**Kick-off: balloon probe with solar wings**

Our ballooning group needs a probe that hangs under a weather balloon, carries a small sealed experiment to 30 km and comes down by parachute. We build it ourselves, for our own flights: one this year.

**Experiment**
- A 0.4 kg instrument package, 80 × 70 × 30 mm, kept in air at ground pressure. Proof pressure is 1.5 bar.
- It gets power and data, and the crew can see it from above with everything closed.
- It can be changed in the field with hand tools, without disturbing the electronics.

**Flight**
- It hangs on our three-line bridle, whose links need 8 mm eyes. The suspension must hold ten times the loaded weight.
- Loaded mass is at most 3.5 kg.
- It runs for 4 hours in air at -55 °C without sun. At least 4 W of solar panel stretches that by day.
- A camera records a level view.

**Landing and recovery**
- Touchdown is at 5 m/s, with up to 3 m/s of drift. The experiment may see at most 100 g.
- A position tracker must keep reporting when the main battery is flat. A light helps us find the probe at dusk.

**Ground handling**
- It travels ready to fly in a crate measuring 600 × 400 × 250 mm inside.
- Wing tips and camera will be knocked; allow for 50 N.
- It may wait for hours in sun and 30 °C air, running and charging from our 12 V supply. That supply ends in a 2 × 2 connector of 4.2 mm pitch.

**Money**
- Parts and outside work should stay under €2,500. With only one built, any tooling comes out of that sum.

Balloon, parachute, bridle and release gear are separate. Processes and suppliers are open.

---

**What the flight asks for**

Loaded, I allow 3.1 kg, so ten times the weight is 3.1 × 9.81 × 10 = 304 N over three lugs. Stopping from 5 m/s within 100 g takes at least 25 / (2 × 981) = 13 mm of travel. At 30 km almost the full bar acts on whatever holds the experiment's air. In the cold, the battery has to be kept warm from its own charge.

**Hull shape and the crate**

A 300 mm sphere is the obvious hull, but it stands 50 mm too high for the crate. I flatten it to two bowls, 300 mm across and 168 mm high together. With feet and lugs the probe is 195 mm high.

Four 125 × 77 mm modules of 1.1 W give 4.4 W; three would give 3.3 W. Two on each side make a span of 516 mm, or about 532 mm over the wiring. That fits the crate, so the wings are fixed and need no hinges.

**Pressure: the whole hull or a small cabin**

Sealing the whole hull would put 0.1 MPa × π/4 × 300² = 7.1 kN on its seam. A separate cabin with a 168 mm seal carries 2.2 kN, or 185 N on each of twelve screws. So the hull breathes, and only the cabin is tight.

The cabin is a spun aluminium pot of 77 mm inside radius and 0.91 mm wall. At proof pressure its hoop stress is 0.15 × 77 / 0.91 = 13 MPa. Its 47 mm corner leaves only a 60 mm flat to bend, but that governs: clamped at its edge it sees 0.75 × 0.15 × (30 / 0.91)² = 122 MPa, and about 160 at the feedthrough's hole, against a yield of about 190. The proof test must leave no lasting bulge.

The lid is polycarbonate with a silicone O-ring, under an acrylic window with a 165 mm opening. An aluminium ring spreads the screw load. For 8 mm throughout I estimate 9 MPa in flight and 12 at proof, against 14 where polycarbonate crazes. That margin is thin, and it counts on the screws clamping the edge flat: free to tilt there, such a lid would see about 21 at proof. So inside the ring it is 12 mm thick, for 21 × (8 / 12)² = 9 MPa even then. The extra 4 mm goes upward, since the package has only 1.6 mm to spare. Under the ring it stays 8 mm, or its screws would rise into the way of the lugs. Clamped flat, that edge still sees the 12, and over the O-ring's groove, where 5.75 mm are left, 12 × (8 / 5.75)² = 23. So the thick part must reach out over the groove, to 85 mm radius, and the ring's bore to 85.4, just clear of the screws' heads. That leaves 9.75 mm over the groove, for 9 MPa, and 13 at the 8 mm edge: the proof test must look for crazing there first.

**Landing: a frame that floats**

Foam feet outside the hull would soften a level landing, but drift brings the hull's side to the ground. Instead, deck, four posts and cabin form one frame of about 1.7 kg with the experiment, held only by foam inside the hull.

- **Down:** four cushions of 22 × 25 mm crush at about 0.45 MPa, so 2,200 mm² gives 990 N. The 21 J are gone in about 22 mm, at 990 / (1.7 × 9.81) = 59 g. There are 30 mm before the box under the deck meets the hull.
- **Sideways:** about 1,900 mm² at one post gives 860 N, and 7.7 J takes 8.9 mm. The cabin lid has 12 mm to the lugs.

The posts are nylon I-sections. Their rails straddle the outer bumpers, so the frame can't turn, and a ledge on each upper bumper holds it down.

**Hanging it up**

Three 3.04 mm aluminium lugs pass through slots in the upper shell and bolt to nylon backings bonded under it. The rear two stand at 55° either side of the wing-to-wing axis's normal, just clear of the wings. The spacing is therefore uneven, and the front lug takes about 36%, or 111 N.

The seam needs six screws. Two M3 screws sit under each rear lug, where 50 N on each gives 50 / (3 × 0.91) = 18 MPa of bearing. In front, the fan's two upper screws do the job, which saves a second joint there but sends lug load through the fan's mounting.

**Keeping the battery warm**

Lining the hull with 15 mm of foam would leave 0.23 m² of surface and lose about 30 W at 65 K. A foam box round battery and boards has 0.05 m² and loses 0.03 × 0.05 × 65 / 0.015 = 6.5 W, and about 1 W more because its floor is only 10 mm. The boards supply about 1 W of that; an 8 W foil heater with its own thermostat still gives 5.1 W from a pack at 10 V, whatever the controller does. That holds the pack at 10 °C only if the boards run colder, down to -20 °C, which the cold test must show. An aluminium plate spreads its warmth, and the deck is plywood because it conducts little.

Three 21700 cells give 10.8 V and 5 Ah. With 97% charge and 90% capacity at 10 °C I count on 4.3 Ah, which at 0.95 A lasts about 4.5 hours.

**Waiting in the sun**

Passive vents depend on wind, so I buy an 80 × 80 × 25 mm, 12 V fan. It is the only driven axis. The motor's rated 3 mN·m at 2,500 rpm is 0.8 W at the shaft, from 1.8 W electrical. The impeller sits directly on the motor, in two ball bearings. Without an outside guard it would have to stay off while hands are near, which won't do for hours on the ground, so a standard 80 mm finger guard covers its outer face.

Air leaves through a cowl with a slotted mesh and thirty 8 mm vents, about 1,740 mm² in all. The fan's open annulus is 3,700 mm², so the flow is still throttled, but ten vents would leave only 730 mm², a fifth of it.

**Making one of each**

The budget rules out moulds. Both hull bowls are the same shape, so they are spun from 0.91 mm aluminium 5052 on one mandrel. Cabin, joint band and window rim are spun too.

Wing plates, lugs, visor, rings, gaskets, foam and plywood are laser-cut; lid and shell openings are routed. Shapes that fit the hull's double curve, such as wing gussets, camera bracket and fan seat, are printed in PA12 powder.

Lower shell and joint band are drilled with 1.6 mm pilots. After bonding, their four pin holes are reamed together to 2 mm, so no offset is left between the walls. From then on they are a matched pair.

**Bought parts and wiring**

Fan, finger guard, board camera, solar modules, LED strip, tracker, sensors, connectors and relief valve are bought. The tracker has its own cell and transmitter. A metal hull hides the sky from its GPS antenna, so that stands just under the clear cabin lid.

The upper shell's leads form one harness with a spare turn, which lets the shell rise 150 mm before it is unplugged. Its plug and the cabin's stand outside the cabin rim, within reach, and no two leads have the same kind of plug. Leads pass the hull in grommets that close on them, and the ground lead in a gland.

**Building and opening it**

The lower shell gets cushions, fan, band and lower bumpers. The deck goes in complete, followed by the box lid and cabin. The upper shell comes last.

To reach the experiment, six screws and one plug free the upper shell, and twelve screws free the cabin lid. For the battery, two cabin leads and four more screws let the cabin lift off.

**Check against the brief**

- **Package of 80 × 70 × 30 mm, 0.4 kg:** met. There are 34 mm between floor and lid, less 2.4 mm of strap, and 84 × 74 mm between the straps.
- **Ground pressure, 1.5 bar proof:** not met yet, since the lid could see 23 MPa over its groove until the thick part covers it. Then to be tested, with the pot free of electronics and full of water, the 1.1 bar relief valve blanked and the lid inspected for crazing.
- **Power, data and view from above:** met, with 0.2 A and I2C at the cabin's socket, and a 165 mm window over the clear lid.
- **Change in the field:** met, with 18 screws and one plug, plus the experiment's own plug and straps.
- **8 mm eyes:** met, drawn at 8 mm.
- **Ten times the weight:** to be tested. The nylon stay at the front lug and the window rim round the lugs are the doubtful pieces, and need a stress sum first.
- **3.5 kg loaded:** met on estimate. The pieces add up to about 2.7 kg empty, so 3.1 loaded. Some airspace rules put packages of 3 kg in a heavier class, at 3.1 kg this one too, so weigh it before applying.
- **4 hours at -55 °C:** about 4.5 calculated; to be tested cold.
- **4 W of panel:** met, 4.4 W rated. This only stretches the run, since the load averages 10.3 W.
- **Level camera, independent tracker, light:** the camera is met, with a horizontal sight line. The tracker reports from its own cell, for a time its maker must state. The light isn't shown to last: after 4 cold hours the main battery has 4.3 − 4 × 0.95 = 0.5 Ah left, half an hour at that load. It needs its own cell, or the other loads switched off.
- **100 g:** not met with drift yet. I estimate 59 g down and 50 to 85 g sideways, on an assumed foam strength; if both peak at once, they could make 103 g. Cushions and bumpers both need less foam area, set by a crush test. Lugs and backings leave the lid room for that: a stop toward a rear lug, 20° from the nearest post, takes 8.9 / cos 20° = 9.5 of the 12 mm, so the area can fall by a fifth. With 10.5 mm it could fall by only a tenth. With drift, the posts and the two cabin rings are the weak pieces; they must be calculated before release.
- **Crate:** met, about 532 × 315 × 195 mm with the ground lead coiled.
- **50 N knocks:** to be tested. Beyond its gusset the wing plate sees 50 × 34 / 15.9 = 107 MPa, against a yield of about 190; the roots and the camera mount need a pull.
- **Hours at 30 °C, charging:** not met yet, and to be tested. The foam box that saves the battery in flight also holds heat on the ground, and the air outlets still throttle the fan. Each watt inside adds 9 to 10 K, so the boards' 1 W and about 1 W of charging loss make 48 to 50 °C even in shade, and charging stops at 45. Charger and converter must move out into the fan's air, and stand -55 °C there: their board, its place and its leads into the box still have to be worked out. The boards alone still make 40 °C in shade, so the test must show that sun adds less than 5 K. The sealed cabin takes up to 21 W of sun through the window; how hot it gets is still to be worked out, and may call for a cover on the ground.
- **12 V connector:** met, with a 2 × 2 plug of 4.2 mm pitch.
- **€2,500:** not costed. The shared mandrel, flat laser-cut parts and bought units serve it, but cabin, band and rim need three more mandrels, so quotes must come first.

The model that follows doesn't have four of these changes yet: the lid's wider thick part, landing foam, charging electronics and the light's supply all hold up its release.

design.py (build123d, millimetres) builds the pieces and their assembly, and ends with product, the parts list, where each made piece names the folder of its shop programs. Its other words: bodies: what moves as one, the first standing still; joins: how the copies of a body hold; joints: a tree, each at 0 in the pose drawn; cables: drawn only; order: each copy with the way it comes from, and how far; show: about six seconds of the product at work; carries: the load of its use; yearly: how many are made in a year; spec: the ratings, loads, sizes and flows of such a product; drives: what moves each axis; tools: tool points with their payload; tolerances: datums, sizes and fits that matter, by piece. Part 1 of 3:

FILE: design.py
"""Balloon probe with two solar wings, a camera pod, a wall fan and a sealed cabin under a top window.

It hangs by three lugs; balloon, parachute, bridle and cut-down units are no part of it.
The upper shell lifts off after six screws, two under each lug, and one plug; that frees the cabin's lid.
Boards and battery lie in a heated foam box under the cabin. To reach them, the cabin's two leads are unplugged beside it, its four screws come out, and cabin and box lid lift off.
Deck, posts and cabin are one frame, which floats in foam inside the hull and gives way in any direction on landing.
Heights are measured from the equator, bearings about z from +x, and latitudes along the hull's side arc.
Pieces that lie against the hull have their origin at its centre.
"""
import functools
from math import acos, cos, degrees, pi, radians, sin, sqrt

from build123d import *


# Stock sheet
SHIM, THIN, SHEET, MEDIUM, PLATE = 0.61, 0.91, 1.21, 1.52, 3.04

# Holes
M2_CLEAR, M3_CLEAR, M4_CLEAR, M6_CLEAR, M8_CLEAR, M12_CLEAR = 2.4, 3.4, 4.5, 6.2, 8.2, 12.2
M2_INSERT, M3_INSERT, M4_INSERT, INSERT_DEPTH = 3, 4, 5, 6.5  # bores for heat-set inserts
BOND = 0.05  # glue line

# Closed-cell foam: as cut, and as squeezed. Seals are drawn as cut, into what squeezes them
FOAM_T, FOAM_SET, PAD_T, PAD_SET = 2, 1.4, 3, 2

# Hull: two bowls spun on one mandrel
HULL_R, HULL_DEPTH, SIDE_R, BLEND_R = 150, 84, 96, 20
SIDE_X = HULL_R - SIDE_R
SEAM = PAD_SET
FOOT_D, FOOT_H, FOOT_R, FOOT_BEARINGS, DRAIN_D = 12, 5, 86, (40, 140, 220, 320), 6
EQUATOR = FOOT_H + HULL_DEPTH
BAND_LOW, BAND_DEPTH, BAND_BLEND, BAND_BORE_R, BAND_PLAY = -9, 15, 5, 138, 0.1  # its top turns inward: it leads the upper shell on, and keeps the seam round behind the bumpers
BAND_OFF = -THIN - BAND_PLAY
BAND_PINS, PIN_D, PIN_L = [(bearing, -3) for bearing in (55, 135, 225, 305)], 2, 4
PIN_PILOT_D = 1.6  # shell and band leave their jigs with pilots; 1.5 setting pins in these place the band while its bond cures
GASKET_W, GASKET_GAP = 1.6, 34  # the gap, in degrees, clears the fan

# Landing foam: firm expanded polypropylene, which crushes at about 0.45 MPa. Each cabin post has a cushion under it and two bumpers outside it; between them water runs to the drain
# Downward, 22 cm2 stop the loaded frame (1.7 kg at 5 m/s) in 22 of its 30 mm of travel, at 59 g
# Sideways, 19 cm2 at each post stop it from 3 m/s in under 10 of its 12 mm, at 50 to 85 g
BUMPER_T, BUMPER_PLAY, BUMPER_PRESS, BUMPER_LEAD_IN = 25, 0.3, 0.2, 3
CUSHION_SPAN, CUSHION_NOTCH = (88, 110), (9, 3)
LOWER_BUMPER_SPAN, UPPER_BUMPER_LOW, HOLD_DOWN_R, HOLD_DOWN_Z, HARNESS_NOTCH = (-28, 9), 15.5, 98, 70.5, (12, 9)

# Window
WINDOW_D, BEAD_R = 165, 1.8
PANE_D, PANE_T, BED_T = 180, 3, 1
PANE_TOP = HULL_DEPTH + BED_T + PANE_T
RIM_R, RIM_TIP, RIM_BLEND, RIM_NOTCH = 105, 122, 4, 4

# Lugs: the rear two stand just clear of the wings
LUG_BEARINGS = (55, 180, 305)
LUG_X, LUG_W, LUG_EYE_Z, LUG_EYE_D = 108, 24, 94, 8
LUG_LOW, LUG_BOLTS, LUG_TAIL = 57, ((110.5, 70), (116.5, 63)), ((123, 63), (120, 66.5))
LID_ROOM_R, LID_ROOM_Z, LID_ROOM_CHAMFER = 106, 82, 3  # lugs and backings leave this free for the cabin's lid, when the bumpers give
LUG_SLOT_W, LUG_SLOT_L, TONGUE_PLAY = 6.35, 25.4, 0.15
BACKING_Z, BACKING_X, BACKING_CHEEK, BACKING_SLOT = 54, 126.5, 8, 3.2
LUG_SEAL_W, LUG_SEAL_L, LUG_SEAL_H = 7, 28, 1
SEAM_SCREWS = [(bearing + turn, 3.7) for bearing in LUG_BEARINGS[::2] for turn in (-5, 5)]  # under the front lug, the fan's upper screws serve
CLINCH_D, CLINCH_HOLE = 6.3, 4.2

# Wings
WING_W, WING_ROOT_Y, WING_TIP, WING_ROOT_R, WING_NOTCH_X = 129, 80, 258, 97, 50
WING_Z = PANE_TOP
BLEND_FROM, BLEND_TO, BLEND_ARC = 92, 100, 64  # filler between wing root and rim
WING_STUDS = [(x, y) for y in (156, 216) for x in (-10, 10)]
WING_WINDOW_X, WING_WINDOW = 40, (32, 59)  # under the modules
MODULE_W, MODULE_L, MODULE_Y, MODULE_GAP = 125, 77, 100, 1.5
MODULE_BASE_T, BACKSHEET_T, CELL_T = 2, 0.3, 0.2
SOLDER_PITCH, SOLDER_TAB = (50, 73), (4, 2, 0.7)
CELL_COLUMNS, CELL_ROWS, CELL_PITCH, CELL_GAP = 12, 4, (10.2, 17.4), 0.9
MODULE_MIDDLES = [MODULE_Y + MODULE_L / 2 + k * (MODULE_L + MODULE_GAP) for k in range(2)]
GUSSET_W, GUSSET_Y, GUSSET_HEEL, GUSSET_TIP, GUSSET_TIP_W, GUSSET_TIP_H, GUSSET_T = 38, 108, 126, 224, 30, 8, 3
SOLE_OUTLINE = ((32, 74), (32, 66), (11, 47))  # half width and height of the gusset's sole on the hull
GUSSET_SCREWS = ((-5.5, 48), (5.5, 48))  # bearing from the wing's middle, latitude

# Fan: standard 80 x 80 x 25 frame, holes on a 71.5 square
FAN_W, FAN_T, FAN_BORE, FAN_HOLES, FAN_HOLE_D, FAN_FLANGE = 80, 25, 76.5, 71.5, 4.4, 4
FAN_FACE, FAN_Z, FAN_PLAY = 142, 5, 0.7
FAN_HUB_D, FAN_TIP_D, FAN_RPM = 33, 74.5, 2500
FAN_BLADES, BLADE_T, FAN_SPOKES, SPOKE_W = 7, 1.2, 4, 3.5
BLADE_SECTIONS = ((14, 16, 55, 0), (26, 23, 40, 1), (38, 30, 30, 3))  # radius, chord, pitch, sweep
FAN_TUBE_D, FAN_SHAFT_D, FAN_BEARING_D, FAN_BEARING_W, FAN_BEARINGS_Z = 10, 3, 8, 4, (3, 14)
FAN_STATOR_D, FAN_MAGNET_D, FAN_MOTOR_Z, FAN_MOTOR_L, FAN_LEAD_X = 24.5, 31, 7, 11, 12
SEAT_T, SEAT_STOP_D, SLEEVE_T, SLEEVE_PLAY = 3, 7, 1.2, 0.3
SEAT_FLANGE_W, SEAT_FLANGE_T = 10, 2
DUCT = FAN_W + 2 * FAN_PLAY
SLEEVE = DUCT + 2 * SLEEVE_T
NOTCH = SLEEVE + 2 * SLEEVE_PLAY
STAY_T, STAY_TOP, STAY_EAR_W, STAY_EAR_LOW, STAY_LEAD_IN = 7, 56, 10, 33, 2.5
GUARD_RINGS, GUARD_SLOT_W, GUARD_WEB = (21, 28, 35), 5.5, 2.5
FINGER_RINGS, FINGER_WIRE, FINGER_REACH = (36, 29, 22, 15, 8), 1.6, 47.2  # guard on the outer face; its arms end short of the screws' heads

# Camera pod: x points away from the hull, y the way the camera looks
POD_BEARING = 120
CAMERA_X, CAMERA_Y, CAMERA_Z = 173, 6, 23
CAMERA_W, CAMERA_H, CAMERA_L, CAMERA_EDGE_R, CAMERA_WALL = 44, 47, 60, 7, 2
EYE_R, EYE_Z, EYE_FACE, APERTURE_D, GLASS_D, GLASS_T = 15, 51, 64, 14, 16, 1.5
BEZEL_D, BEZEL_H, BEZEL_EDGE_R = 23, 6, 1
BREATHER_Z, BREATHER_D, MEMBRANE_D, MEMBRANE_T = 22, 3, 8, 0.3  # in the underside, so that the pod holds no pressure
DESICCANT_AT, DESICCANT_D, DESICCANT_T = (-10, 12), 10, 3
COVER_T, COVER_SCREW_Y, COVER_BOSS_D, COVER_BOSS_H, COVER_STOP_D, BUSH_D = 4, 19.5, 6, 2, 4, 5
CAMERA_BOARD_W, CAMERA_HOLES, CAMERA_BOARD_T, SPACER_L, SPACER_STUD = 32, 28, 1.6, 15, 4  # standard 32 mm board camera
CAMERA_MOUNT_X, BRACKET_T, BRACKET_H = 10, 6, 28
BRACKET_FRONT, BRACKET_BACK, BRACKET_LOW, BRACKET_ROOT, BRACKET_X = 30, -20, 8, 120, 156
BRACKET_SCREWS = ((POD_BEARING - 4.5, 12), (POD_BEARING - 4.5, 23))
VISOR_Z, VISOR_FOLD, VISOR_BEND_R = 47, 14, 1.5
VISOR_OUTLINE = ((128, 48), (162, 68), (192, 44), (186, -28), (141, -24))
VISOR_CREASE = ((138, -4), (187, -20))
VISOR_SCREWS, VISOR_BOSS_D, VISOR_BOSS_H, VISOR_BORE = ((182, 40), (176, -9)), 7, 6.5, 5

# LED strip, beside the seam on the lower shell
STRIP_START, STRIP_LAT, STRIP_W, STRIP_T, STRIP_PITCH = 213, -3.3, 8, 0.4, 50
STRIP_GROUPS = 13  # round the back as far as the camera
LED_W, LED_H, LED_PITCH, FIRST_GROUP, RESISTOR_AFTER = 4.4, 1.4, 6.2, 30, 16
STRIP_SEAL, STRIP_SEAL_T = ((-8, 4.3), (-8, 2), (0, -5), (14, -5), (14, 4.3)), 1.5  # over the strip's cut end

# Fittings in the wall: bearing, latitude
COWL_BEARING, COWL_X, COWL_Z, COWL_R, COWL_T, COWL_LOW = 336, 144, 15, 23, 1.5, 3
OUTLET, OUTLET_D = (COWL_BEARING, 13), 25
MESH_PITCH, MESH_SLOT_W, MESH_SLOTS = 5, 3.5, (7, 10, 12, 12, 12, 10, 7)
SWITCH_AT = (4, 38)
ARMING_AT, LEAD_AT = (22, 17), (357, -33)
ANTENNA_AT, BEACON_AT, WHIP_ELBOW, WHIP_L = (60, -12), (17, -12), 13, 55  # both whips hang down beside the hull
WING_GROMMETS = ((121, 47), (239, 47))
CAMERA_GROMMET, STRIP_GROMMET = (104, 14), (110, -10)
GROMMET_D, GROMMET_BORE, GROMMET_OVERSIZE = 7, 4.5, 1  # the outer ones are squeezed 18% between hole and lead
LEAD_D, CABLE_D, WIRE_D, WIRE_PITCH = 2.8, 2.5, 1.2, 1.6
MOUNT_BEARINGS, MOUNT_LAT, MOUNT_OFF, MOUNT_H = (80, 350, 288), 28, 0.1, 6
HARNESS_D, LOOP_R, LOOP_DROP = 7, 22, 12  # the upper shell's harness
TAB_AT, TAB_W, TAB_LEG, TAB_OUT, TAB_LIP, TAB_FOLD, TAB_BEND_R = (247, -39), 38, 6, 8, 5, 50, 1.5
PORT_AT, PORT_D = (247, -45), 3  # breather, in the lee of the tab
VENTS, VENT_D = [(first + 5 * k, lat) for first, count in ((345, 5), (255, 10)) for lat in (-13, -20) for k in range(count)], 8  # the fan's second outlet, facing down at the rear and on the side away from the probe
PROBE_AT, PROBE_D, PROBE_L = (85, -12), 4, 45  # outside thermometer, under the far wing and away from the outlets
PLUG_AT, PLUG_HEADING, PLUG_W, PLUG_L, PLUG_PITCH = (210, -120), 238, 12, 24, 4.2  # Mini-Fit Jr. 2 x 2
SHRINK_D, SHRINK_BORE, SHRINK_L = 7, 5.2, 10  # sleeve behind the plug

# Deck and what it carries
DECK_Z, DECK_T, DECK_R, DECK_SIDE = -38.5, 4, 112, 95  # plywood, so that it leads little cold into the box
DECK_BITE_X, DECK_BITE_W, DECK_WINDOW = -76, 80, (60, 38)  # the bite lets the fan's air under the deck
CABIN_POST_R, CABIN_POST_BEARINGS = 101, (35, 145, 215, 325)
POST_BACK, POST_FACE_T, POST_WEB, POST_FLANGE, POST_END_T, POST_BOSS_D, POST_BORE = 91, 2, 2.2, (3, 9), 2.5, 10, 8.5
RAIL_T, RAIL_H, RAIL_SPAN, RAIL_LEAD_IN = 1.6, 3, (-32, 50), 5
POST_W = BUMPER_T + 2 * (BUMPER_PLAY + RAIL_T)
PEG_D, PEG_L, PEG_PLAY, POST_PEGS, STAND_PEGS = 5, 3.5, 0.1, ((104, -8), (104, 8)), ((-6, 0), (6, 0))
STANDOFF_D, STANDOFF_BODY_D, STANDOFF_L, BOARD_T, BOARD_EDGE = 4.2, 6, 3, 1.6, 4
BOARDS = {"Power": ((29.5, -35), (84, 56), 90), "Control": ((-29.5, -35), (84, 56), 90), "Radio": ((-40, 44), (36, 52), 180)}  # middle, size, turn
SOCKETS = {  # middle of each socket on its board; no two leads have the same plug
    "Power": {"battery": (23, 22), "heater": (6, 22), "link": (-20, 22), "lead": (36, 8), "hull": (2, -21)},
    "Control": {"link": (-20, -22), "fan": (-37, 9), "cabin": (23, -22), "strip": (-24, 22), "probe": (24, 22), "tracker": (-37, -8), "radio": (37, -3)},
    "Radio": {"link": (0, 14), "antenna": (6, -17)},
}
TRACKER_AT, TRACKER = (92, 4), (36, 50, 16)
PACK_AT, CELL_D, PACK_L = (19, 43), 21.8, 76  # three 21700 cells in a sleeve
STRAP_W, STRAP_T, STRAP_SLOT = 16, 1.2, 3
# The plugs of the upper shell and of the cabin stand outside the cabin's rim, level with the seam, where a hand reaches them
STANDS = {"Harness": ((-18, -101), 0), "Cabin": ((98, -32), 90)}  # middle, turn
STAND, STAND_WALL, STAND_END_T = (20, 12, 35.5), 1.6, 2
COUPLER, COUPLER_FLANGE, COUPLER_NOSE, COUPLER_GRIP, COUPLER_PLAY = (14, 8, 14), (18, 11, 1.5), (12, 6, 6), 10, 0.2
LATCH_W, LATCH_T, LATCH_BARB, LATCH_CATCH, LATCH_HOOK = 4, 0.8, 0.6, 2.5, 1.5

# Warm box, of light closed-cell foam, round boards and battery; an aluminium plate spreads the heater's warmth under them
# In air of -55 C, 5.1 W beside the boards' own 1 W hold the pack at 10 C and the boards between -20 and -3 C
BOX_ROOM, BOX_H, BOX_T, BOX_CORNER_R, BOX_RELIEF_R = (118, 156), 25, 15, 18, 7
BOX_FLOOR, GATE_T, BOX_LID_T = (126, 170, 10), 4, 12  # the cabin's bottom presses the lid down by 0.5
GATES = {"lead": ((17, 1), 0, 7), "rear": ((44, -11), 0, 8), "harness": ((50.5, -24), 270, 8), "fan": ((-44, -36), 180, 4), "side": ((-50, 62), 90, 12)}  # start, heading, width
LID_POCKET_W, LID_SLOT_W, LID_SLOT_BEARING = 19, 7, 25
WARM_PLATE, WARM_PLATE_Y, HEATER = (98, 143), 3.5, (46, 64, 0.3)

# Cabin: a sealed pot under the window. It has no air supply, so it flies instruments or a dummy, not an animal
CABIN_R, CABIN_DEPTH, CABIN_CORNER_R, CABIN_LIP_R, FLANGE_R = 77, 66, 47, 2.5, 94
RING_Z, RING_BORE_R, EAR_R = 65, 81, 6.5  # leaves 3 over the lid's screws
LID_Z = RING_Z + PLATE + THIN
LID_T, LID_SCREWS, LID_SCREW_R = 8, 12, 88.5
LID_CROWN_R, LID_CROWN_H = 82.5, 4  # inside its ring the lid is thicker, so that it holds even if its edge tilts
LID_HOLE_D, LID_RING_R = 4, 83  # the holes let the lid shrink in the cold
ORING_R, ORING_CORD, GROOVE_W, GROOVE_DEPTH = 82.5, 3, 4, 2.25  # O-ring 162 x 3, squeezed 25%
GROOVE_R = ORING_R + ORING_CORD / 2
NIB_GAP, NIB_R, NIB_FILLET = 2.7, 3, 1.5  # nibs pinch the O-ring, so that it stays in the lid
FLOOR_Z, FLOOR_T, FLOOR_R, FLOOR_SCREW_R, FLOOR_BEARINGS = 31, 4, 72.5, 65, (45, 135, 225, 315)
PAYLOAD_W, PAYLOAD_L = 84, 74  # between the straps' slots
FLOOR_HOLE, FLOOR_HOLE_D = (52, 15), 8  # for the cabin's lead
PATCH_BEARING, PATCH_R, PATCH, PATCH_Z, PATCH_POST_D, PATCH_TRAY_T = 247, 61, (25, 25, 7), 60, 12, 2  # close under the lid, beside the payload
VALVE_X, FEEDTHROUGH_H = -21, 3
CAGE_BEARING, CAGE_W, CAGE_H, CAGE_X, CAGE_Z, CAGE_T = 23, 30, 22, 69, 57, 1.2
CAGE_PITCH, CAGE_COLUMNS, CAGE_ROWS, CAGE_HOLE_D = (5.5, 4.5), 5, 4, 2.2
JUNCTION_BEARING, JUNCTION_Y, JUNCTION_H, JUNCTION_X, JUNCTION_T, JUNCTION_HOLE_D = -7, 10, 17, 59, 1.5, 4
JUNCTION_PORTS = ((70.5, CAGE_Z + 4), (69.5, CAGE_Z - 3))  # for the sensor's lead and the cabin's
OUTLET_AT, OUTLET_HEADING = (66, -12), 242  # the payload's socket faces along the wall: a plug of 10 x 32 and its stroke pass the payload's corner


def polar(r, bearing):
    return r * cos(radians(bearing)), r * sin(radians(bearing))


def turned(point, bearing):
    return tuple(Vector(point).rotate(Axis.Z, bearing))[:2]


def square(side):
    return [(i * side / 2, j * side / 2) for i in (-1, 1) for j in (-1, 1)]


def on_hull(bearing, lat, off=0.0):
    """A place on the hull's side: z is the outward normal, x runs level, y uphill."""
    return Rot(0, 0, bearing) * Pos(SIDE_X, 0, 0) * Rot(0, -lat, 0) * Pos(SIDE_R + off, 0, 0) * Rot(0, 90, 90)


def hull_radius(z, off=0.0):
    return SIDE_X + sqrt((SIDE_R + off) ** 2 - z**2)


def flat_radius(depth=HULL_DEPTH, blend=BLEND_R):
    return SIDE_X + sqrt((SIDE_R - blend) ** 2 - (depth - blend) ** 2)


def hull_section(off=0.0, depth=HULL_DEPTH, blend=BLEND_R):
    """Half of the hull's section, grown by off: x is the radius, y the height."""
    flat, grown = flat_radius(depth, blend), (SIDE_R + off) / (SIDE_R - blend)
    x, z = SIDE_X + (flat - SIDE_X) * grown, (depth - blend) * grown
    with BuildSketch() as half:
        with BuildLine():
            Polyline((flat, depth + off), (0, depth + off), (0, -depth - off), (flat, -depth - off))
            RadiusArc((flat, -depth - off), (x, -z), -blend - off)
            ThreePointArc((x, -z), (HULL_R + off, 0), (x, z))
            RadiusArc((x, z), (flat, depth + off), -blend - off)
        make_face()
    return half.sketch


@functools.cache
def hull(off=0.0, depth=HULL_DEPTH, blend=BLEND_R):
    """The hull as a solid, grown by off."""
    half = hull_section(off, depth, blend)
    with BuildPart() as body:
        with BuildSketch(Plane.XZ):
            add(half)
        revolve(axis=Axis.Z)
    return body.part


def strip_section(path, thickness, radius):
    """The cross-section of a bent strip, from the corners of its middle line."""
    with BuildSketch() as section:
        with BuildLine():
            FilletPolyline(*path, radius=radius + thickness / 2)
        trace(line_width=thickness)
    return section.sketch.clean()


ABOVE = (Align.CENTER, Align.CENTER, Align.MIN)
BELOW = (Align.CENTER, Align.CENTER, Align.MAX)

WALL_SCREWS = [*[(wing + turn, lat) for wing in (90, 270) for turn, lat in GUSSET_SCREWS], *BRACKET_SCREWS]
GROMMETS = (*WING_GROMMETS, CAMERA_GROMMET, STRIP_GROMMET)
UPPER_HOLES = [(OUTLET, OUTLET_D), (SWITCH_AT, M12_CLEAR), (ARMING_AT, M8_CLEAR), *[(at, GROMMET_D) for at in GROMMETS[:3]], *[(at, M3_CLEAR) for at in (*WALL_SCREWS, *SEAM_SCREWS)]]
PIN_HOLES = [(at, PIN_D) for at in BAND_PINS]
LOWER_HOLES = [(LEAD_AT, M12_CLEAR), *[(at, M6_CLEAR) for at in (ANTENNA_AT, BEACON_AT, PROBE_AT)], (STRIP_GROMMET, GROMMET_D), (PORT_AT, PORT_D), *[(at, VENT_D) for at in VENTS], *PIN_HOLES]
BAND_HOLES = [*[(at, CLINCH_HOLE) for at in SEAM_SCREWS], *PIN_HOLES]
CABIN_POSTS = [polar(CABIN_POST_R, bearing) for bearing in CABIN_POST_BEARINGS]
FAN_LOWER, FAN_UPPER = square(FAN_HOLES)[::2], square(FAN_HOLES)[1::2]
LID_HOLES = [polar(LID_SCREW_R, k * 360 / LID_SCREWS) for k in range(LID_SCREWS)]
DECK_UNDER, BOARD_Z, BOX_TOP, PACK_Z = DECK_Z - DECK_T, DECK_Z + STANDOFF_L, DECK_Z + BOX_H, DECK_Z + SHIM + HEATER[2]
CABIN_POST_L, BUMPER_R = RING_Z - DECK_Z, DECK_R + BUMPER_PLAY
GUARD_X = FAN_FACE - FAN_T - FOAM_SET - SEAT_T - THIN
FAN_PLACE = Location(Plane((FAN_T - FAN_FACE, 0, FAN_Z), x_dir=(0, -1, 0), z_dir=(-1, 0, 0)))
CAMERA_PLACE = Location(Plane((CAMERA_X, CAMERA_Y, CAMERA_Z), x_dir=(-1, 0, 0), z_dir=(0, 1, 0)))
OUTLET_PLACE = Location(Plane((*OUTLET_AT, CAGE_Z), x_dir=(0, 0, 1), z_dir=polar(1, OUTLET_HEADING)))
BREATHER_PLACE = Pos(0, -CAMERA_H / 2, BREATHER_Z) * Rot(90, 0, 0)
CABIN_BOTTOM = LID_Z - CABIN_DEPTH


def board_holes(name):
    width, length = BOARDS[name][1]
    return [(i * (width / 2 - BOARD_EDGE), j * (length / 2 - BOARD_EDGE)) for i in (-1, 1) for j in (-1, 1)]


def on_deck(at, turn, point):
    """Where a point of something that stands at that place and turn lies."""
    x, y = turned(point, turn)
    return at[0] + x, at[1] + y


STANDOFFS = [on_deck(at, turn, hole) for name, (at, _, turn) in BOARDS.items() for hole in board_holes(name)]
PEGS = [*[turned(peg, bearing) for bearing in CABIN_POST_BEARINGS for peg in POST_PEGS], *[on_deck(*place, peg) for place in STANDS.values() for peg in STAND_PEGS]]


# ---------------------------------------------------------------- hull

def notched(blank, holes):
    """A spun blank, with the fan's notch and its holes."""
    with BuildPart() as part:
        add(blank)
        with Locations(FAN_PLACE):
            Box(NOTCH, NOTCH, 2 * FAN_T, align=ABOVE, mode=Mode.SUBTRACT)
        for at, diameter in holes:
            with Locations(on_hull(*at)):
                Cylinder(diameter / 2, 8, mode=Mode.SUBTRACT)
    return part.part


def shell(side, holes):
    skin = hull() - hull(-THIN)
    with BuildPart() as bowl:
        add(skin)
        split(bisect_by=Plane.XY.offset(side * SEAM / 2), keep=Keep.TOP if side > 0 else Keep.BOTTOM)
    return notched(bowl.part, holes)


def make_upper_shell():
    bowl = shell(1, UPPER_HOLES)
    with BuildPart() as part:
        add(bowl)
        with BuildSketch(Plane.XY.offset(HULL_DEPTH + 1)):
            Circle(WINDOW_D / 2)
            with Locations(*[Rot(0, 0, bearing) * Pos(LUG_X, 0) for bearing in LUG_BEARINGS]):
                SlotOverall(LUG_SLOT_L, LUG_SLOT_W)
        extrude(amount=-30, mode=Mode.SUBTRACT)
    return part.part


def make_lower_shell():
    bowl = shell(-1, LOWER_HOLES)
    with BuildPart() as part:
        add(bowl)
        with BuildSketch(Plane.XY.offset(-HULL_DEPTH)):
            Circle(DRAIN_D / 2)
        extrude(amount=2, both=True, mode=Mode.SUBTRACT)
    return part.part


def make_joint_band():
    """Pinned and bonded in the lower shell; the upper shell is screwed to it, which sets the seam."""
    skin = hull(BAND_OFF, BAND_DEPTH, BAND_BLEND) - hull(BAND_OFF - THIN, BAND_DEPTH, BAND_BLEND)
    with BuildPart() as hoop:
        add(skin)
        split(bisect_by=Plane.XY.offset(BAND_LOW))
        Cylinder(BAND_BORE_R, 2 * BAND_DEPTH, mode=Mode.SUBTRACT)
    return notched(hoop.part, BAND_HOLES)


def make_seam_gasket():
    """Drawn as cut; the rims squeeze it to the seam's width."""
    with BuildPart() as part:
        with BuildSketch(Plane.XZ.rotated((0, 0, 180 + GASKET_GAP / 2))):
            with Locations((HULL_R + BAND_OFF, 0)):
                Rectangle(GASKET_W, PAD_T, align=(Align.MIN, Align.CENTER))
        revolve(axis=Axis.Z, revolution_arc=360 - GASKET_GAP)
    return part.part


def to_wall(*corners, off=-THIN):
    """An outline of radii and heights, trimmed to the hull's inside. Foam is drawn as cut: its edges yield to the hull's curve."""
    wall = hull_section(off)
    with BuildSketch() as outline:
        Polygon(*corners, align=None)
        add(wall, mode=Mode.INTERSECT)
    return outline.sketch


def make_cushion():
    (inner, outer), top = CUSHION_SPAN, DECK_UNDER + BUMPER_PRESS
    outline = to_wall((inner, top), (inner, -HULL_DEPTH), (outer, -HULL_DEPTH), (outer, top))
    with BuildPart() as part:
        with BuildSketch(Plane.XZ):
            add(outline)
            with Locations((CABIN_POST_R, top)):  # room for the post's screw
                Rectangle(*CUSHION_NOTCH, align=(Align.CENTER, Align.MAX), mode=Mode.SUBTRACT)
        extrude(amount=BUMPER_T / 2, both=True)
    return part.part


def make_lower_bumper():
    """Stepped over the band's edge."""
    (low, high), step = LOWER_BUMPER_SPAN, BAND_LOW - 1
    on_shell = to_wall((BUMPER_R, step), (BUMPER_R, low), (HULL_R, low), (HULL_R, step))
    on_band = to_wall((BUMPER_R + BUMPER_LEAD_IN, high), (BUMPER_R, high - BUMPER_LEAD_IN), (BUMPER_R, step), (HULL_R, step), (HULL_R, high), off=BAND_OFF - THIN)
    with BuildPart() as part:
        with BuildSketch(Plane.XZ):
            add([on_shell, on_band])
        extrude(amount=BUMPER_T / 2, both=True)
    return part.part


def make_upper_bumper():
    """Its ledge presses on the post's head and holds the frame down; the step above it meets the ring's screw in an upset."""
    ledge_r, ledge_z = CABIN_POST_R + EAR_R + 0.5, RING_Z - BUMPER_PRESS
    outline = to_wall((HOLD_DOWN_R, HULL_DEPTH), (HOLD_DOWN_R, HOLD_DOWN_Z), (ledge_r, HOLD_DOWN_Z), (ledge_r, ledge_z), (BUMPER_R, ledge_z),
                      (BUMPER_R, UPPER_BUMPER_LOW + BUMPER_LEAD_IN), (BUMPER_R + BUMPER_LEAD_IN, UPPER_BUMPER_LOW), (HULL_R, UPPER_BUMPER_LOW), (HULL_R, HULL_DEPTH))
    depth, width = HARNESS_NOTCH
    with BuildPart() as part:
        with BuildSketch(Plane.XZ):
            add(outline)
            with Locations(Pos(SIDE_X, 0) * Rot(0, 0, MOUNT_LAT) * Pos(SIDE_R, 0)):  # way for the harness
                SlotOverall(2 * depth, width, mode=Mode.SUBTRACT)
        extrude(amount=BUMPER_T / 2, both=True)
    return part.part


TAB_PATH = ((THIN / 2, -TAB_LEG), (THIN / 2, 0), (TAB_OUT, 0), tuple(Vector(TAB_OUT, 0) + Vector(polar(TAB_LIP, -TAB_FOLD)))[:2])


def make_low_tab():
    """A small hood over the breather: x points away from the wall."""
    section = strip_section(TAB_PATH, THIN, TAB_BEND_R)
    with BuildPart() as part:
        with BuildSketch(Plane.XZ):
            add(section)
        extrude(amount=TAB_W / 2, both=True)
    return part.part


def cowl_body(r):
    with BuildPart() as body:
        with BuildSketch(Plane.XZ):
            with BuildLine():
                Polyline((0, COWL_Z + r), (0, COWL_LOW), (r, COWL_LOW), (r, COWL_Z))
                RadiusArc((r, COWL_Z), (0, COWL_Z + r), -r)
            make_face()
        revolve(axis=Axis.Z)
    return body.part.moved(Pos(COWL_X, 0, 0))


def make_outlet_cowl():
    outside, room, wall = cowl_body(COWL_R), cowl_body(COWL_R - COWL_T), hull(BOND)
    with BuildPart() as part:
        add(outside)
        add(room, mode=Mode.SUBTRACT)
        add(wall, mode=Mode.SUBTRACT)
    return part.part


def make_outlet_mesh():
    with BuildPart() as part:
        with BuildSketch():
            with Locations((COWL_X, 0)):
                Circle(COWL_R)
            Circle(HULL_R + 0.5, mode=Mode.SUBTRACT)
            for k, length in enumerate(MESH_SLOTS, -(len(MESH_SLOTS) // 2)):
                with Locations((HULL_R + 2 + length / 2, k * MESH_PITCH)):
                    SlotOverall(length, MESH_SLOT_W, mode=Mode.SUBTRACT)
        extrude(amount=-THIN)
    return part.part


# ---------------------------------------------------------------- window and lugs

def make_window():
    with BuildPart() as part:
        Cylinder(PANE_D / 2, PANE_T, align=ABOVE)
    return part.part


def make_window_bed():
    with BuildPart() as part:
        with BuildSketch():
            Circle(PANE_D / 2)
            Circle(WINDOW_D / 2, mode=Mode.SUBTRACT)
        extrude(amount=BED_T)
    return part.part


def rim_outline():
    """A circle drawn out to a point at each lug."""
    spread = degrees(acos(RIM_R / RIM_TIP))
    with BuildSketch() as outline:
        with BuildLine():
            for bearing, following in zip(LUG_BEARINGS, (*LUG_BEARINGS[1:], LUG_BEARINGS[0] + 360)):
                Polyline(polar(RIM_R, bearing - spread), polar(RIM_TIP, bearing), polar(RIM_R, bearing + spread))
                RadiusArc(polar(RIM_R, bearing + spread), polar(RIM_R, following - spread), -RIM_R)
        make_face()
    return outline.sketch


def make_window_rim():
    skin = hull(THIN, PANE_TOP, RIM_BLEND) - hull(0.0, PANE_TOP, RIM_BLEND)
    outline = rim_outline()
    with BuildPart() as part:
        with BuildSketch():
            add(outline)
            Circle(WINDOW_D / 2, mode=Mode.SUBTRACT)
            with Locations(*[Rot(0, 0, bearing) * Pos(LUG_X + LUG_W / 2, 0) for bearing in LUG_BEARINGS]):
                SlotOverall(2 * LUG_W + RIM_NOTCH, RIM_NOTCH, mode=Mode.SUBTRACT)
        extrude(amount=2 * HULL_DEPTH)
        add(skin, mode=Mode.INTERSECT)
    return part.part


def make_sealant_bead():
    with BuildPart() as part:
        with BuildSketch(Plane.XZ):
            with Locations((WINDOW_D / 2, 0)):
                Circle(BEAD_R)
                Rectangle(2 * BEAD_R, BEAD_R, align=(Align.CENTER, Align.MAX), mode=Mode.SUBTRACT)
                Rectangle(BEAD_R, THIN, align=(Align.MIN, Align.MIN), mode=Mode.SUBTRACT)
        revolve(axis=Axis.Z)
    return part.part


def make_lug():
    with BuildPart() as part:
        with BuildSketch(Plane.XZ):
            with Locations((LUG_X, LUG_EYE_Z)):
                Rectangle(LUG_W, LUG_EYE_Z - LUG_LOW, align=(Align.CENTER, Align.MAX))
                Circle(LUG_W / 2)
                Circle(LUG_EYE_D / 2, mode=Mode.SUBTRACT)
            Polygon((LUG_X, LUG_LOW), (LUG_TAIL[0][0], LUG_LOW), *LUG_TAIL, align=None)
            Polygon((0, 0), (LID_ROOM_R, 0), (LID_ROOM_R, LID_ROOM_Z - LID_ROOM_CHAMFER), (LID_ROOM_R - LID_ROOM_CHAMFER, LID_ROOM_Z), (0, LID_ROOM_Z), align=None, mode=Mode.SUBTRACT)
            fillet(vertices().group_by(Axis.Y)[0], 2)
            with Locations(*LUG_BOLTS):
                Circle(M4_CLEAR / 2, mode=Mode.SUBTRACT)
        extrude(amount=PLATE / 2, both=True)
    return part.part


LUG_BOLT_PLACES = [Pos(x, 0, z) * Rot(-90, 0, 0) for x, z in LUG_BOLTS]
BACKING_SIDE = BACKING_SLOT / 2 + BACKING_CHEEK


def make_lug_backing():
    """Straddles the lug and bears under the shell; its tongue fills the width of the shell's slot, and locates both."""
    room, wall = hull(-THIN - BOND), hull(-0.1)
    with BuildPart() as part:
        with Locations((BACKING_X, 0, BACKING_Z)):
            Box(BACKING_X - LID_ROOM_R, 2 * BACKING_SIDE, HULL_DEPTH, align=(Align.MAX, Align.CENTER, Align.MIN))
        add(room, mode=Mode.INTERSECT)
        with BuildSketch(Plane.XY.offset(LUG_LOW)):  # tongue
            with Locations((LUG_X, 0)):
                SlotOverall(LUG_SLOT_L - 2 * TONGUE_PLAY, LUG_SLOT_W - 2 * TONGUE_PLAY)
                Rectangle(LUG_W - 1.5, LUG_SLOT_W, mode=Mode.INTERSECT)
        extrude(amount=HULL_DEPTH)
        add(wall, mode=Mode.INTERSECT)
        split(bisect_by=Plane.YZ.offset(LID_ROOM_R))
        with Locations((LUG_X, 0, LUG_LOW - 0.3)):
            Box(2 * LUG_W, BACKING_SLOT, HULL_DEPTH, align=ABOVE, mode=Mode.SUBTRACT)
        with Locations(*LUG_BOLT_PLACES):
            Hole(M4_CLEAR / 2)
        with Locations(*[place * Pos(0, 0, -BACKING_SIDE) for place in LUG_BOLT_PLACES]):
            Cylinder(M4_INSERT / 2, INSERT_DEPTH, align=ABOVE, mode=Mode.SUBTRACT)
    return part.part


def make_fan_stay():
    """The front lug's backing, with a yoke that the fan's upper screws go into, and the roof of the fan's duct."""
    backing, outside, roof = make_lug_backing(), hull(), FAN_Z + DUCT / 2
    with BuildPart() as part:
        with Locations((GUARD_X - STAY_T, 0, roof)):
            Box(2 * FAN_T, SLEEVE, SLEEVE_T, align=(Align.MIN, Align.CENTER, Align.MIN))  # roof
            Box(STAY_T, SLEEVE, STAY_TOP - roof, align=(Align.MIN, Align.CENTER, Align.MIN))  # yoke
            Box(2 * STAY_T - 2, 2 * BACKING_SIDE, STAY_TOP - roof, align=(Align.MIN, Align.CENTER, Align.MIN))  # web
        add(outside, mode=Mode.INTERSECT)
        with Locations(*[(GUARD_X, y, STAY_EAR_LOW) for y, _ in FAN_UPPER]):
            Box(STAY_T, STAY_EAR_W, roof - STAY_EAR_LOW, align=(Align.MAX, Align.CENTER, Align.MIN))
        chamfer(edges().group_by(Axis.Z)[0].group_by(Axis.X)[-1], STAY_LEAD_IN)
        with BuildSketch(Plane.YZ.offset(GUARD_X)):
            with Locations(*[(y, FAN_Z + z) for y, z in FAN_UPPER]):
                Circle(M3_INSERT / 2)
        extrude(amount=-STAY_T, mode=Mode.SUBTRACT)
        add(backing)
    return part.part


def make_lug_seal():
    """Sealant round the lug: it fills the rim's notch, and lies on the rim as a bead."""
    top, rim, wall = hull(THIN + LUG_SEAL_H, PANE_TOP, RIM_BLEND), hull(THIN, PANE_TOP, RIM_BLEND), hull()
    with BuildPart() as part:
        with BuildSketch():
            with Locations((LUG_X, 0)):
                SlotOverall(LUG_SEAL_L, LUG_SEAL_W)
        extrude(amount=LUG_EYE_Z)
        add(rim, mode=Mode.SUBTRACT)
        with BuildSketch():
            with Locations((LUG_X, 0)):
                RectangleRounded(LUG_SLOT_L + 0.6, RIM_NOTCH, 1)
        extrude(amount=LUG_EYE_Z)
        add(top, mode=Mode.INTERSECT)
        add(wall, mode=Mode.SUBTRACT)
        with Locations((LUG_X, 0)):
            Box(LUG_W, PLATE, LUG_EYE_Z, align=ABOVE, mode=Mode.SUBTRACT)
    return part.part


# ---------------------------------------------------------------- wings

def make_wing_plate():
    """Reaches along +y; the root is notched for the rear lug. The other wing is the same blank, turned over."""
    half = WING_W / 2
    with BuildPart() as part:
        with BuildSketch():
            Polygon((-half, WING_ROOT_Y), (WING_NOTCH_X, WING_ROOT_Y), (half, MODULE_Y), (half, WING_TIP), (-half, WING_TIP), align=None)
            fillet(vertices(), 2)
            Circle(WING_ROOT_R, mode=Mode.SUBTRACT)
            with Locations(*WING_STUDS):
                Circle(3 / 2, mode=Mode.SUBTRACT)
            with Locations(*[(side * WING_WINDOW_X, y) for side in (-1, 1) for y in MODULE_MIDDLES]):
                RectangleRounded(*WING_WINDOW, 6, mode=Mode.SUBTRACT)
        extrude(amount=SHEET / 2, both=True)
    return part.part


def make_wing_gusset():
    wall, skin, low = hull(BOND), hull(BOND + GUSSET_T), SOLE_OUTLINE[-1][1]
    with BuildPart() as part:
        with BuildSketch(Plane.XZ):  # sole, which spreads the wing's moment over the shell
            Polygon(*[(-x, z) for x, z in SOLE_OUTLINE], *reversed(SOLE_OUTLINE), align=None)
            fillet(vertices(), 4)
        extrude(amount=-2 * HULL_R)
        add(skin, mode=Mode.INTERSECT)
        with Locations((0, GUSSET_Y, WING_Z)):  # saddle
            Box(GUSSET_W, GUSSET_HEEL - GUSSET_Y, 30, align=(Align.CENTER, Align.MIN, Align.MAX))
        with BuildSketch(Plane.XY.offset(WING_Z)):  # shelf
            Polygon((GUSSET_W / 2, GUSSET_HEEL), (GUSSET_TIP_W / 2, GUSSET_TIP), (-GUSSET_TIP_W / 2, GUSSET_TIP), (-GUSSET_W / 2, GUSSET_HEEL), align=None)
            fillet(vertices().group_by(Axis.Y)[-1], 5)
            with Locations(*WING_STUDS):
                Circle(M3_CLEAR / 2, mode=Mode.SUBTRACT)
        extrude(amount=-GUSSET_T)
        with BuildSketch(Plane.YZ):  # web
            Polygon((GUSSET_HEEL, WING_Z), (GUSSET_HEEL, low), (hull_radius(low, 2 * GUSSET_T), low), (GUSSET_TIP, WING_Z - GUSSET_TIP_H), (GUSSET_TIP, WING_Z), align=None)
        extrude(amount=GUSSET_T / 2, both=True)
        add(wall, mode=Mode.SUBTRACT)
        with Locations(*[on_hull(90 + turn, lat, -1) for turn, lat in GUSSET_SCREWS]):
            Cylinder(M3_INSERT / 2, 8, align=ABOVE, mode=Mode.SUBTRACT)
    return part.part


def make_root_blend():
    """Filler that runs the wing's root into the rim."""
    rim, low = hull(THIN, PANE_TOP, RIM_BLEND), HULL_DEPTH - 1
    with BuildPart() as part:
        with BuildSketch(Plane.XZ.rotated((0, 0, 90 - BLEND_ARC / 2))):
            Polygon((BLEND_FROM, low), (BLEND_TO, low), (BLEND_TO, WING_Z), (WING_ROOT_R, WING_Z), (WING_ROOT_R, WING_Z + SHEET), (BLEND_FROM, WING_Z + SHEET), align=None)
        revolve(axis=Axis.Z, revolution_arc=BLEND_ARC)
        add(rim, mode=Mode.SUBTRACT)
    return part.part


def make_block(width, length, height, corner=0):
    with BuildPart() as part:
        with BuildSketch():
            RectangleRounded(width, length, corner) if corner else Rectangle(width, length)
        extrude(amount=height)
    return part.part


def make_backsheet():
    """With the solder tabs of its bus strips."""
    with BuildPart() as part:
        Box(MODULE_W, MODULE_L, BACKSHEET_T, align=ABOVE)
        with GridLocations(*SOLDER_PITCH, 2, 2):
            Box(*SOLDER_TAB, align=ABOVE)
    return part.part


def make_cell_matrix():
    with BuildPart() as part:
        with BuildSketch():
            with GridLocations(*CELL_PITCH, CELL_COLUMNS, CELL_ROWS):
                Rectangle(CELL_PITCH[0] - CELL_GAP, CELL_PITCH[1] - CELL_GAP)
        extrude(amount=CELL_T)
    return part.part


# ---------------------------------------------------------------- fan: z points out of the hull, from the frame's back

def make_fan_frame():
    with BuildPart() as part:
        with BuildSketch(Plane.XY, Plane.XY.offset(FAN_T - FAN_FLANGE)):
            RectangleRounded(FAN_W, FAN_W, 3)
        extrude(amount=FAN_FLANGE)
        Cylinder(FAN_W / 2 - 0.3, FAN_T, align=ABOVE)
        with Locations(*square(FAN_HOLES)):
            Cylinder(3.8, FAN_T, align=ABOVE)
            Cylinder(FAN_HOLE_D / 2, FAN_T, align=ABOVE, mode=Mode.SUBTRACT)
        Cylinder(FAN_BORE / 2, FAN_T, align=ABOVE, mode=Mode.SUBTRACT)
        with Locations((0, 0, FAN_T)):  # bell mouth
            Cone(FAN_BORE / 2, FAN_BORE / 2 + 1, 3, align=BELOW, mode=Mode.SUBTRACT)
        with BuildSketch():  # motor plate on four spokes
            Circle(FAN_HUB_D / 2)
            with PolarLocations(25.5, FAN_SPOKES, 25):
                Rectangle(26.5, SPOKE_W, rotation=12)
            with Locations((-FAN_LEAD_X, 0)):  # window over the driver board's pads
                Circle(2, mode=Mode.SUBTRACT)
        extrude(amount=2)
        Cylinder(FAN_TUBE_D / 2, FAN_BEARINGS_Z[1] + FAN_BEARING_W, align=ABOVE)
        Cylinder(FAN_BEARING_D / 2 - 0.7, FAN_T, align=ABOVE, mode=Mode.SUBTRACT)
        Cylinder(FAN_BEARING_D / 2, FAN_BEARINGS_Z[0] + FAN_BEARING_W, align=ABOVE, mode=Mode.SUBTRACT)
        with Locations((0, 0, FAN_BEARINGS_Z[1])):
            Cylinder(FAN_BEARING_D / 2, FAN_BEARING_W, align=ABOVE, mode=Mode.SUBTRACT)
    return part.part


def make_impeller():
    hub_r, low, high = FAN_HUB_D / 2, 4.5, FAN_T - 0.5
    with BuildPart() as blade:
        for radius, chord, pitch, sweep in BLADE_SECTIONS:
            with BuildSketch(Plane.YZ.offset(radius)):
                with Locations((sweep, FAN_T / 2)):
                    Rectangle(chord, BLADE_T, rotation=pitch)
        loft()
        Cylinder(FAN_TIP_D / 2, FAN_T, align=ABOVE, rotation=(0, 0, 180), mode=Mode.INTERSECT)
    with BuildPart() as part:
        with Locations((0, 0, low)):
            Cylinder(hub_r, high - low, align=ABOVE)
        fillet(edges().sort_by(Axis.Z)[-1], 1.5)
        with PolarLocations(0, FAN_BLADES):
            add(blade.part)
        Cylinder(FAN_MAGNET_D / 2, high - 3, align=ABOVE, mode=Mode.SUBTRACT)
        Cylinder(FAN_SHAFT_D / 2, high - 1, align=ABOVE, mode=Mode.SUBTRACT)
        with Locations((0, 0, high)):  # dimple at the gate
            Cylinder(FAN_SHAFT_D / 2, 0.3, align=BELOW, mode=Mode.SUBTRACT)
    return part.part


def make_tube(outer, bore, length):
    with BuildPart() as part:
        Cylinder(outer / 2, length, align=ABOVE)
        Cylinder(bore / 2, length, align=ABOVE, mode=Mode.SUBTRACT)
    return part.part


def make_fan_stator():
    """Four wound poles."""
    with BuildPart() as part:
        with BuildSketch():
            Circle(FAN_STATOR_D / 2)
            Circle(FAN_STATOR_D / 2 - 1.5, mode=Mode.SUBTRACT)
            with PolarLocations(FAN_STATOR_D / 2, 4, 45):
                Rectangle(5, 2, mode=Mode.SUBTRACT)
            with PolarLocations(8, 4):
                Rectangle(6, 7)
            Circle(FAN_TUBE_D / 2 + 1.5)
            Circle(FAN_TUBE_D / 2, mode=Mode.SUBTRACT)
        extrude(amount=FAN_MOTOR_L)
    return part.part


def make_fan_shaft():
    """With its retaining ring behind the rear bearing."""
    with BuildPart() as part:
        with Locations((0, 0, 1)):
            Cylinder(FAN_SHAFT_D / 2, FAN_T - 2.5, align=ABOVE)
        with Locations((0, 0, FAN_BEARINGS_Z[0] - 0.1)):
            Cylinder(2.2, 0.5, align=BELOW)
    return part.part

def make_fan_gasket():
    with BuildPart() as part:
        with BuildSketch():
            Rectangle(FAN_W, FAN_W)
            chamfer(vertices(), FAN_W - FAN_HOLES + 2)
            with Locations(*square(FAN_HOLES)):  # located by the seat's stops
                Circle(SEAT_STOP_D / 2 + 0.1, mode=Mode.SUBTRACT)
            Circle(FAN_BORE / 2 - 0.5, mode=Mode.SUBTRACT)
        extrude(amount=FOAM_T)
    return part.part


def fan_holes():
    """The upper screws have the frame's play, since they go on into the upper shell's stay."""
    with BuildSketch() as holes:
        for places, diameter in ((FAN_LOWER, M3_CLEAR), (FAN_UPPER, FAN_HOLE_D)):
            with Locations(*places):
                Circle(diameter / 2)
    return holes.sketch


def make_fan_seat():
    """Its sleeve lies in the lower shell's notch; its flange is bonded inside that shell, and butts under the band."""
    outside, skin, holes = hull(), hull(-THIN - BOND) - hull(-THIN - BOND - SEAT_FLANGE_T), fan_holes()
    back, low = Plane(FAN_PLACE).offset(-FOAM_SET), FAN_Z - NOTCH / 2 - SEAT_FLANGE_W
    with BuildPart() as flange:
        with Locations((-GUARD_X, 0, low)):
            Box(2 * FAN_T, NOTCH + 2 * SEAT_FLANGE_W, BAND_LOW - 0.3 - low, align=(Align.MAX, Align.CENTER, Align.MIN))
        add(skin, mode=Mode.INTERSECT)
    with BuildPart() as part:
        with BuildSketch(back.offset(-SEAT_T)):
            Rectangle(SLEEVE, SLEEVE)
            split(bisect_by=Plane.XZ.offset(-FAN_W / 2))
        extrude(amount=2 * FAN_T)
        add(outside, mode=Mode.INTERSECT)
        add(flange.part)
        with BuildSketch(back):
            Rectangle(DUCT, DUCT)
        extrude(amount=2 * FAN_T, mode=Mode.SUBTRACT)
        with BuildSketch(back):  # stops that set the gasket's squeeze
            with Locations(*square(FAN_HOLES)):
                Circle(SEAT_STOP_D / 2)
        extrude(amount=FOAM_SET)
        with BuildSketch(back):
            Circle(FAN_BORE / 2 - 0.5)
            add(holes)
        extrude(amount=SEAT_T, both=True, mode=Mode.SUBTRACT)
    return part.part


def make_fan_guard():
    holes = fan_holes()
    with BuildPart() as part:
        with BuildSketch():
            RectangleRounded(SLEEVE, FAN_W, 4)
            for radius in GUARD_RINGS:
                for quarter in range(4):
                    web = degrees((GUARD_SLOT_W + GUARD_WEB) / 2 / radius)
                    with BuildLine(mode=Mode.PRIVATE) as arc:
                        CenterArc((0, 0), radius, 45 + 90 * quarter + web, 90 - 2 * web)
                    SlotArc(arc.edge(), GUARD_SLOT_W, mode=Mode.SUBTRACT)
            with Locations((-FAN_LEAD_X, 0)):  # for the lead's grommet
                Circle(GROMMET_D / 2, mode=Mode.SUBTRACT)
            add(holes, mode=Mode.SUBTRACT)
        extrude(amount=-THIN)
    return part.part


def make_finger_guard():
    """Wire guard: z = 0 lies on the frame's outer face, and the rings stand off the impeller."""
    with BuildPart() as part:
        with BuildSketch():  # arms
            for turn in (45, -45):
                Rectangle(2 * FINGER_REACH, FINGER_WIRE, rotation=turn)
        extrude(amount=2 * FINGER_WIRE)
        Cylinder(FAN_BORE / 2 + 1, FINGER_WIRE, align=ABOVE, mode=Mode.SUBTRACT)
        with BuildSketch(Plane.XY.offset(FINGER_WIRE)):  # rings, from the outside in
            for radius in FINGER_RINGS:
                Circle(radius + FINGER_WIRE / 2)
                Circle(radius - FINGER_WIRE / 2, mode=Mode.SUBTRACT)
        extrude(amount=FINGER_WIRE)
        with Locations(*square(FAN_HOLES)):  # eyelets
            Cylinder(FAN_HOLE_D / 2 + FINGER_WIRE, FINGER_WIRE, align=ABOVE)
            Cylinder(FAN_HOLE_D / 2, FINGER_WIRE, align=ABOVE, mode=Mode.SUBTRACT)
    return part.part


# ---------------------------------------------------------------- camera: z is the sight line, from the housing's back

def camera_body(inset):
    width, height = CAMERA_W - 2 * inset, CAMERA_H - 2 * inset
    with BuildPart() as body:
        with BuildSketch(Plane.ZX):
            with BuildLine():
                Polyline((CAMERA_L - CAMERA_W / 2, width / 2), (0, width / 2), (0, -width / 2), (CAMERA_L - CAMERA_W / 2, -width / 2))
                ThreePointArc((CAMERA_L - CAMERA_W / 2, -width / 2), (CAMERA_L - inset, 0), (CAMERA_L - CAMERA_W / 2, width / 2))
            make_face()
        extrude(amount=height / 2, both=True)
        fillet([e for e in edges() if e.center().Z > 1 and abs(e.center().Y) > 1], CAMERA_EDGE_R - inset)
    return body.part


COVER_SCREWS = ((0, -COVER_SCREW_Y), (0, COVER_SCREW_Y))
CAMERA_RODS = ((-CAMERA_HOLES / 2, -CAMERA_HOLES / 2), (CAMERA_HOLES / 2, CAMERA_HOLES / 2))
CAMERA_MOUNTS = ((-CAMERA_MOUNT_X, 0), (CAMERA_MOUNT_X, 0))
GLASS_Z = EYE_FACE - 1.5 - GLASS_T
VISOR_PLACES = [Pos(*at, VISOR_Z) for at in VISOR_SCREWS]


def make_camera_housing():
    outside, room = camera_body(0), camera_body(CAMERA_WALL)
    with BuildPart() as part:
        add(outside)
        with Locations((0, 0, EYE_Z)):
            Sphere(EYE_R, rotation=(0, 0, 90))
        split(bisect_by=Plane.XY.offset(EYE_FACE), keep=Keep.BOTTOM)
        with Locations((0, 0, EYE_FACE)):  # bezel
            Cylinder(BEZEL_D / 2, BEZEL_H, align=BELOW)
        fillet(edges().group_by(Axis.Z)[-1].sort_by(SortBy.LENGTH)[-1], BEZEL_EDGE_R)
        add(room, mode=Mode.SUBTRACT)
        with Locations(BREATHER_PLACE):
            Cylinder(BREATHER_D / 2, CAMERA_WALL, align=BELOW, mode=Mode.SUBTRACT)
        with Locations(*COVER_SCREWS):
            Cylinder(COVER_BOSS_D / 2, 10, align=ABOVE)
            Cylinder(M2_INSERT / 2, 6, align=ABOVE, mode=Mode.SUBTRACT)
        with Locations(CAMERA_PLACE.inverse() * VISOR_PLACES[0]):  # blind boss for the visor's front screw
            Cylinder(VISOR_BOSS_D / 2, VISOR_BOSS_H, align=BELOW)
            Cylinder(M2_INSERT / 2, VISOR_BORE, align=BELOW, mode=Mode.SUBTRACT)
        Cylinder(GLASS_D / 2 + 0.2, GLASS_Z + GLASS_T, align=ABOVE, mode=Mode.SUBTRACT)
        with Locations((0, 0, EYE_FACE)):
            Cone(APERTURE_D / 2 - 0.5, APERTURE_D / 2 + 0.5, 1.5, align=BELOW, mode=Mode.SUBTRACT)
    return part.part


def make_camera_gasket():
    with BuildPart() as part:
        with BuildSketch():
            RectangleRounded(CAMERA_W, CAMERA_H, CAMERA_EDGE_R)
            RectangleRounded(CAMERA_W - 2 * CAMERA_WALL, CAMERA_H - 2 * CAMERA_WALL, CAMERA_EDGE_R - CAMERA_WALL, mode=Mode.SUBTRACT)
            with Locations(*COVER_SCREWS):
                Circle(COVER_BOSS_D / 2 + 0.5)
                Circle(COVER_STOP_D / 2, mode=Mode.SUBTRACT)
        extrude(amount=FOAM_T)
    return part.part


def make_camera_cover():
    """z = 0 is its inner face. The inserts' bores are blind, and the gasket rings both screws."""
    with BuildPart() as part:
        with BuildSketch():
            RectangleRounded(CAMERA_W, CAMERA_H, CAMERA_EDGE_R)
        extrude(amount=-COVER_T)
        with Locations(*CAMERA_MOUNTS):
            Cylinder(4, 4, align=ABOVE)
        with Locations(*[(x, y, -COVER_T) for x, y in CAMERA_MOUNTS]):
            Cylinder(M3_INSERT / 2, INSERT_DEPTH, align=ABOVE, mode=Mode.SUBTRACT)
        with Locations(*[(x, y, COVER_BOSS_H) for x, y in CAMERA_RODS]):
            Cylinder(COVER_BOSS_D / 2, COVER_BOSS_H, align=BELOW)
            Cylinder(M2_INSERT / 2, 4.8, align=BELOW, mode=Mode.SUBTRACT)
        with Locations(*COVER_SCREWS):  # stops that set the gasket's squeeze
            Cylinder(COVER_STOP_D / 2, FOAM_SET, align=ABOVE)
            Hole(M2_CLEAR / 2)
        Hole(BUSH_D / 2)
    return part.part


def make_camera_board():
    with BuildPart() as part:
        with BuildSketch():
            RectangleRounded(CAMERA_BOARD_W, CAMERA_BOARD_W, 2)
            with Locations(*square(CAMERA_HOLES)):
                Circle(2.2 / 2, mode=Mode.SUBTRACT)
        extrude(amount=CAMERA_BOARD_T)
    return part.part


def make_lens():
    """M12 x 0.5 lens in its holder."""
    with BuildPart() as part:
        Box(17, 17, 4, align=ABOVE)
        Cylinder(14 / 2, 14, align=ABOVE)
        Cylinder(12 / 2, 21, align=ABOVE)
        with Locations((0, 0, 21)):
            Cylinder(14 / 2, 5, align=ABOVE)
        with Locations((0, 0, 26)):
            Cone(2.5, 5.5, 1.5, align=BELOW, mode=Mode.SUBTRACT)
    return part.part


BRACKET_FACE = CAMERA_Y - FOAM_SET - COVER_T


def make_camera_bracket():
    wall = hull(BOND)
    with BuildPart() as part:
        with BuildSketch(Plane.XY.offset(BRACKET_LOW)):  # saddle, filling the wedge between hull and camera
            side = CAMERA_X - CAMERA_W / 2 - 0.4
            Polygon((BRACKET_ROOT, BRACKET_BACK), (BRACKET_X, BRACKET_BACK), (BRACKET_X, BRACKET_FACE), (side, BRACKET_FACE), (side, BRACKET_FRONT), (BRACKET_ROOT, BRACKET_FRONT), align=None)
        extrude(amount=VISOR_Z - BRACKET_LOW)
        with BuildSketch(Plane.XZ.offset(-BRACKET_FACE)):  # arm behind the camera
            with Locations((CAMERA_X - 2, CAMERA_Z)):
                RectangleRounded(CAMERA_W - 6, BRACKET_H, 3)
            with Locations(*[(CAMERA_X + x, CAMERA_Z) for x, _ in CAMERA_MOUNTS]):
                Circle(M3_CLEAR / 2, mode=Mode.SUBTRACT)
            with Locations((CAMERA_X, CAMERA_Z)):
                Circle(3, mode=Mode.SUBTRACT)
        extrude(amount=BRACKET_T)
        with Locations(VISOR_PLACES[1]):  # post for the visor's rear screw
            Box(VISOR_BOSS_D, 2 * VISOR_BOSS_D - 3, VISOR_Z - CAMERA_Z - BRACKET_T, align=BELOW)
            Cylinder(M2_INSERT / 2, VISOR_BORE, align=BELOW, mode=Mode.SUBTRACT)
        add(wall, mode=Mode.SUBTRACT)
        split(bisect_by=VISOR_FACET, keep=Keep.BOTTOM)
        with Locations(*[on_hull(bearing - POD_BEARING, lat, -1) for bearing, lat in BRACKET_SCREWS]):
            Cylinder(M3_INSERT / 2, 7, align=ABOVE, mode=Mode.SUBTRACT)
    return part.part


CREASE = Plane((*VISOR_CREASE[0], VISOR_Z), x_dir=Vector(VISOR_CREASE[1]) - Vector(VISOR_CREASE[0]), z_dir=(0, 0, 1))
VISOR_FACET = Plane(CREASE.location * Rot(VISOR_FOLD, 0, 0)).offset(-0.2)


def visor_flat():
    """The blank, with the crease along x."""
    with BuildSketch() as plan:
        with BuildLine():
            ThreePointArc(*VISOR_OUTLINE[:3])
            Polyline(*VISOR_OUTLINE[2:], VISOR_CREASE[0], VISOR_OUTLINE[0])
        make_face()
        Circle(hull_radius(VISOR_Z) + 0.3, mode=Mode.SUBTRACT)
        with Locations(*VISOR_SCREWS):
            Circle(M2_CLEAR / 2, mode=Mode.SUBTRACT)
    return CREASE.to_local_coords(plan.face().moved(Pos(0, 0, VISOR_Z)))


def make_visor():
    flat, hinge = visor_flat(), Axis((0, 0, -VISOR_BEND_R), (1, 0, 0))
    zone = radians(VISOR_FOLD) * (VISOR_BEND_R + 0.43 * THIN)
    facet = flat.split(Plane.XZ.offset(zone)).moved(Pos(0, zone, 0)).rotate(hinge, VISOR_FOLD)
    with BuildPart() as part:
        extrude(flat.split(Plane.ZX), amount=THIN, dir=(0, 0, 1))
        revolve(faces().sort_by(Axis.Y)[0], hinge, VISOR_FOLD)
        extrude(facet, amount=THIN, dir=Vector(0, 0, 1).rotate(Axis.X, VISOR_FOLD))
    return part.part
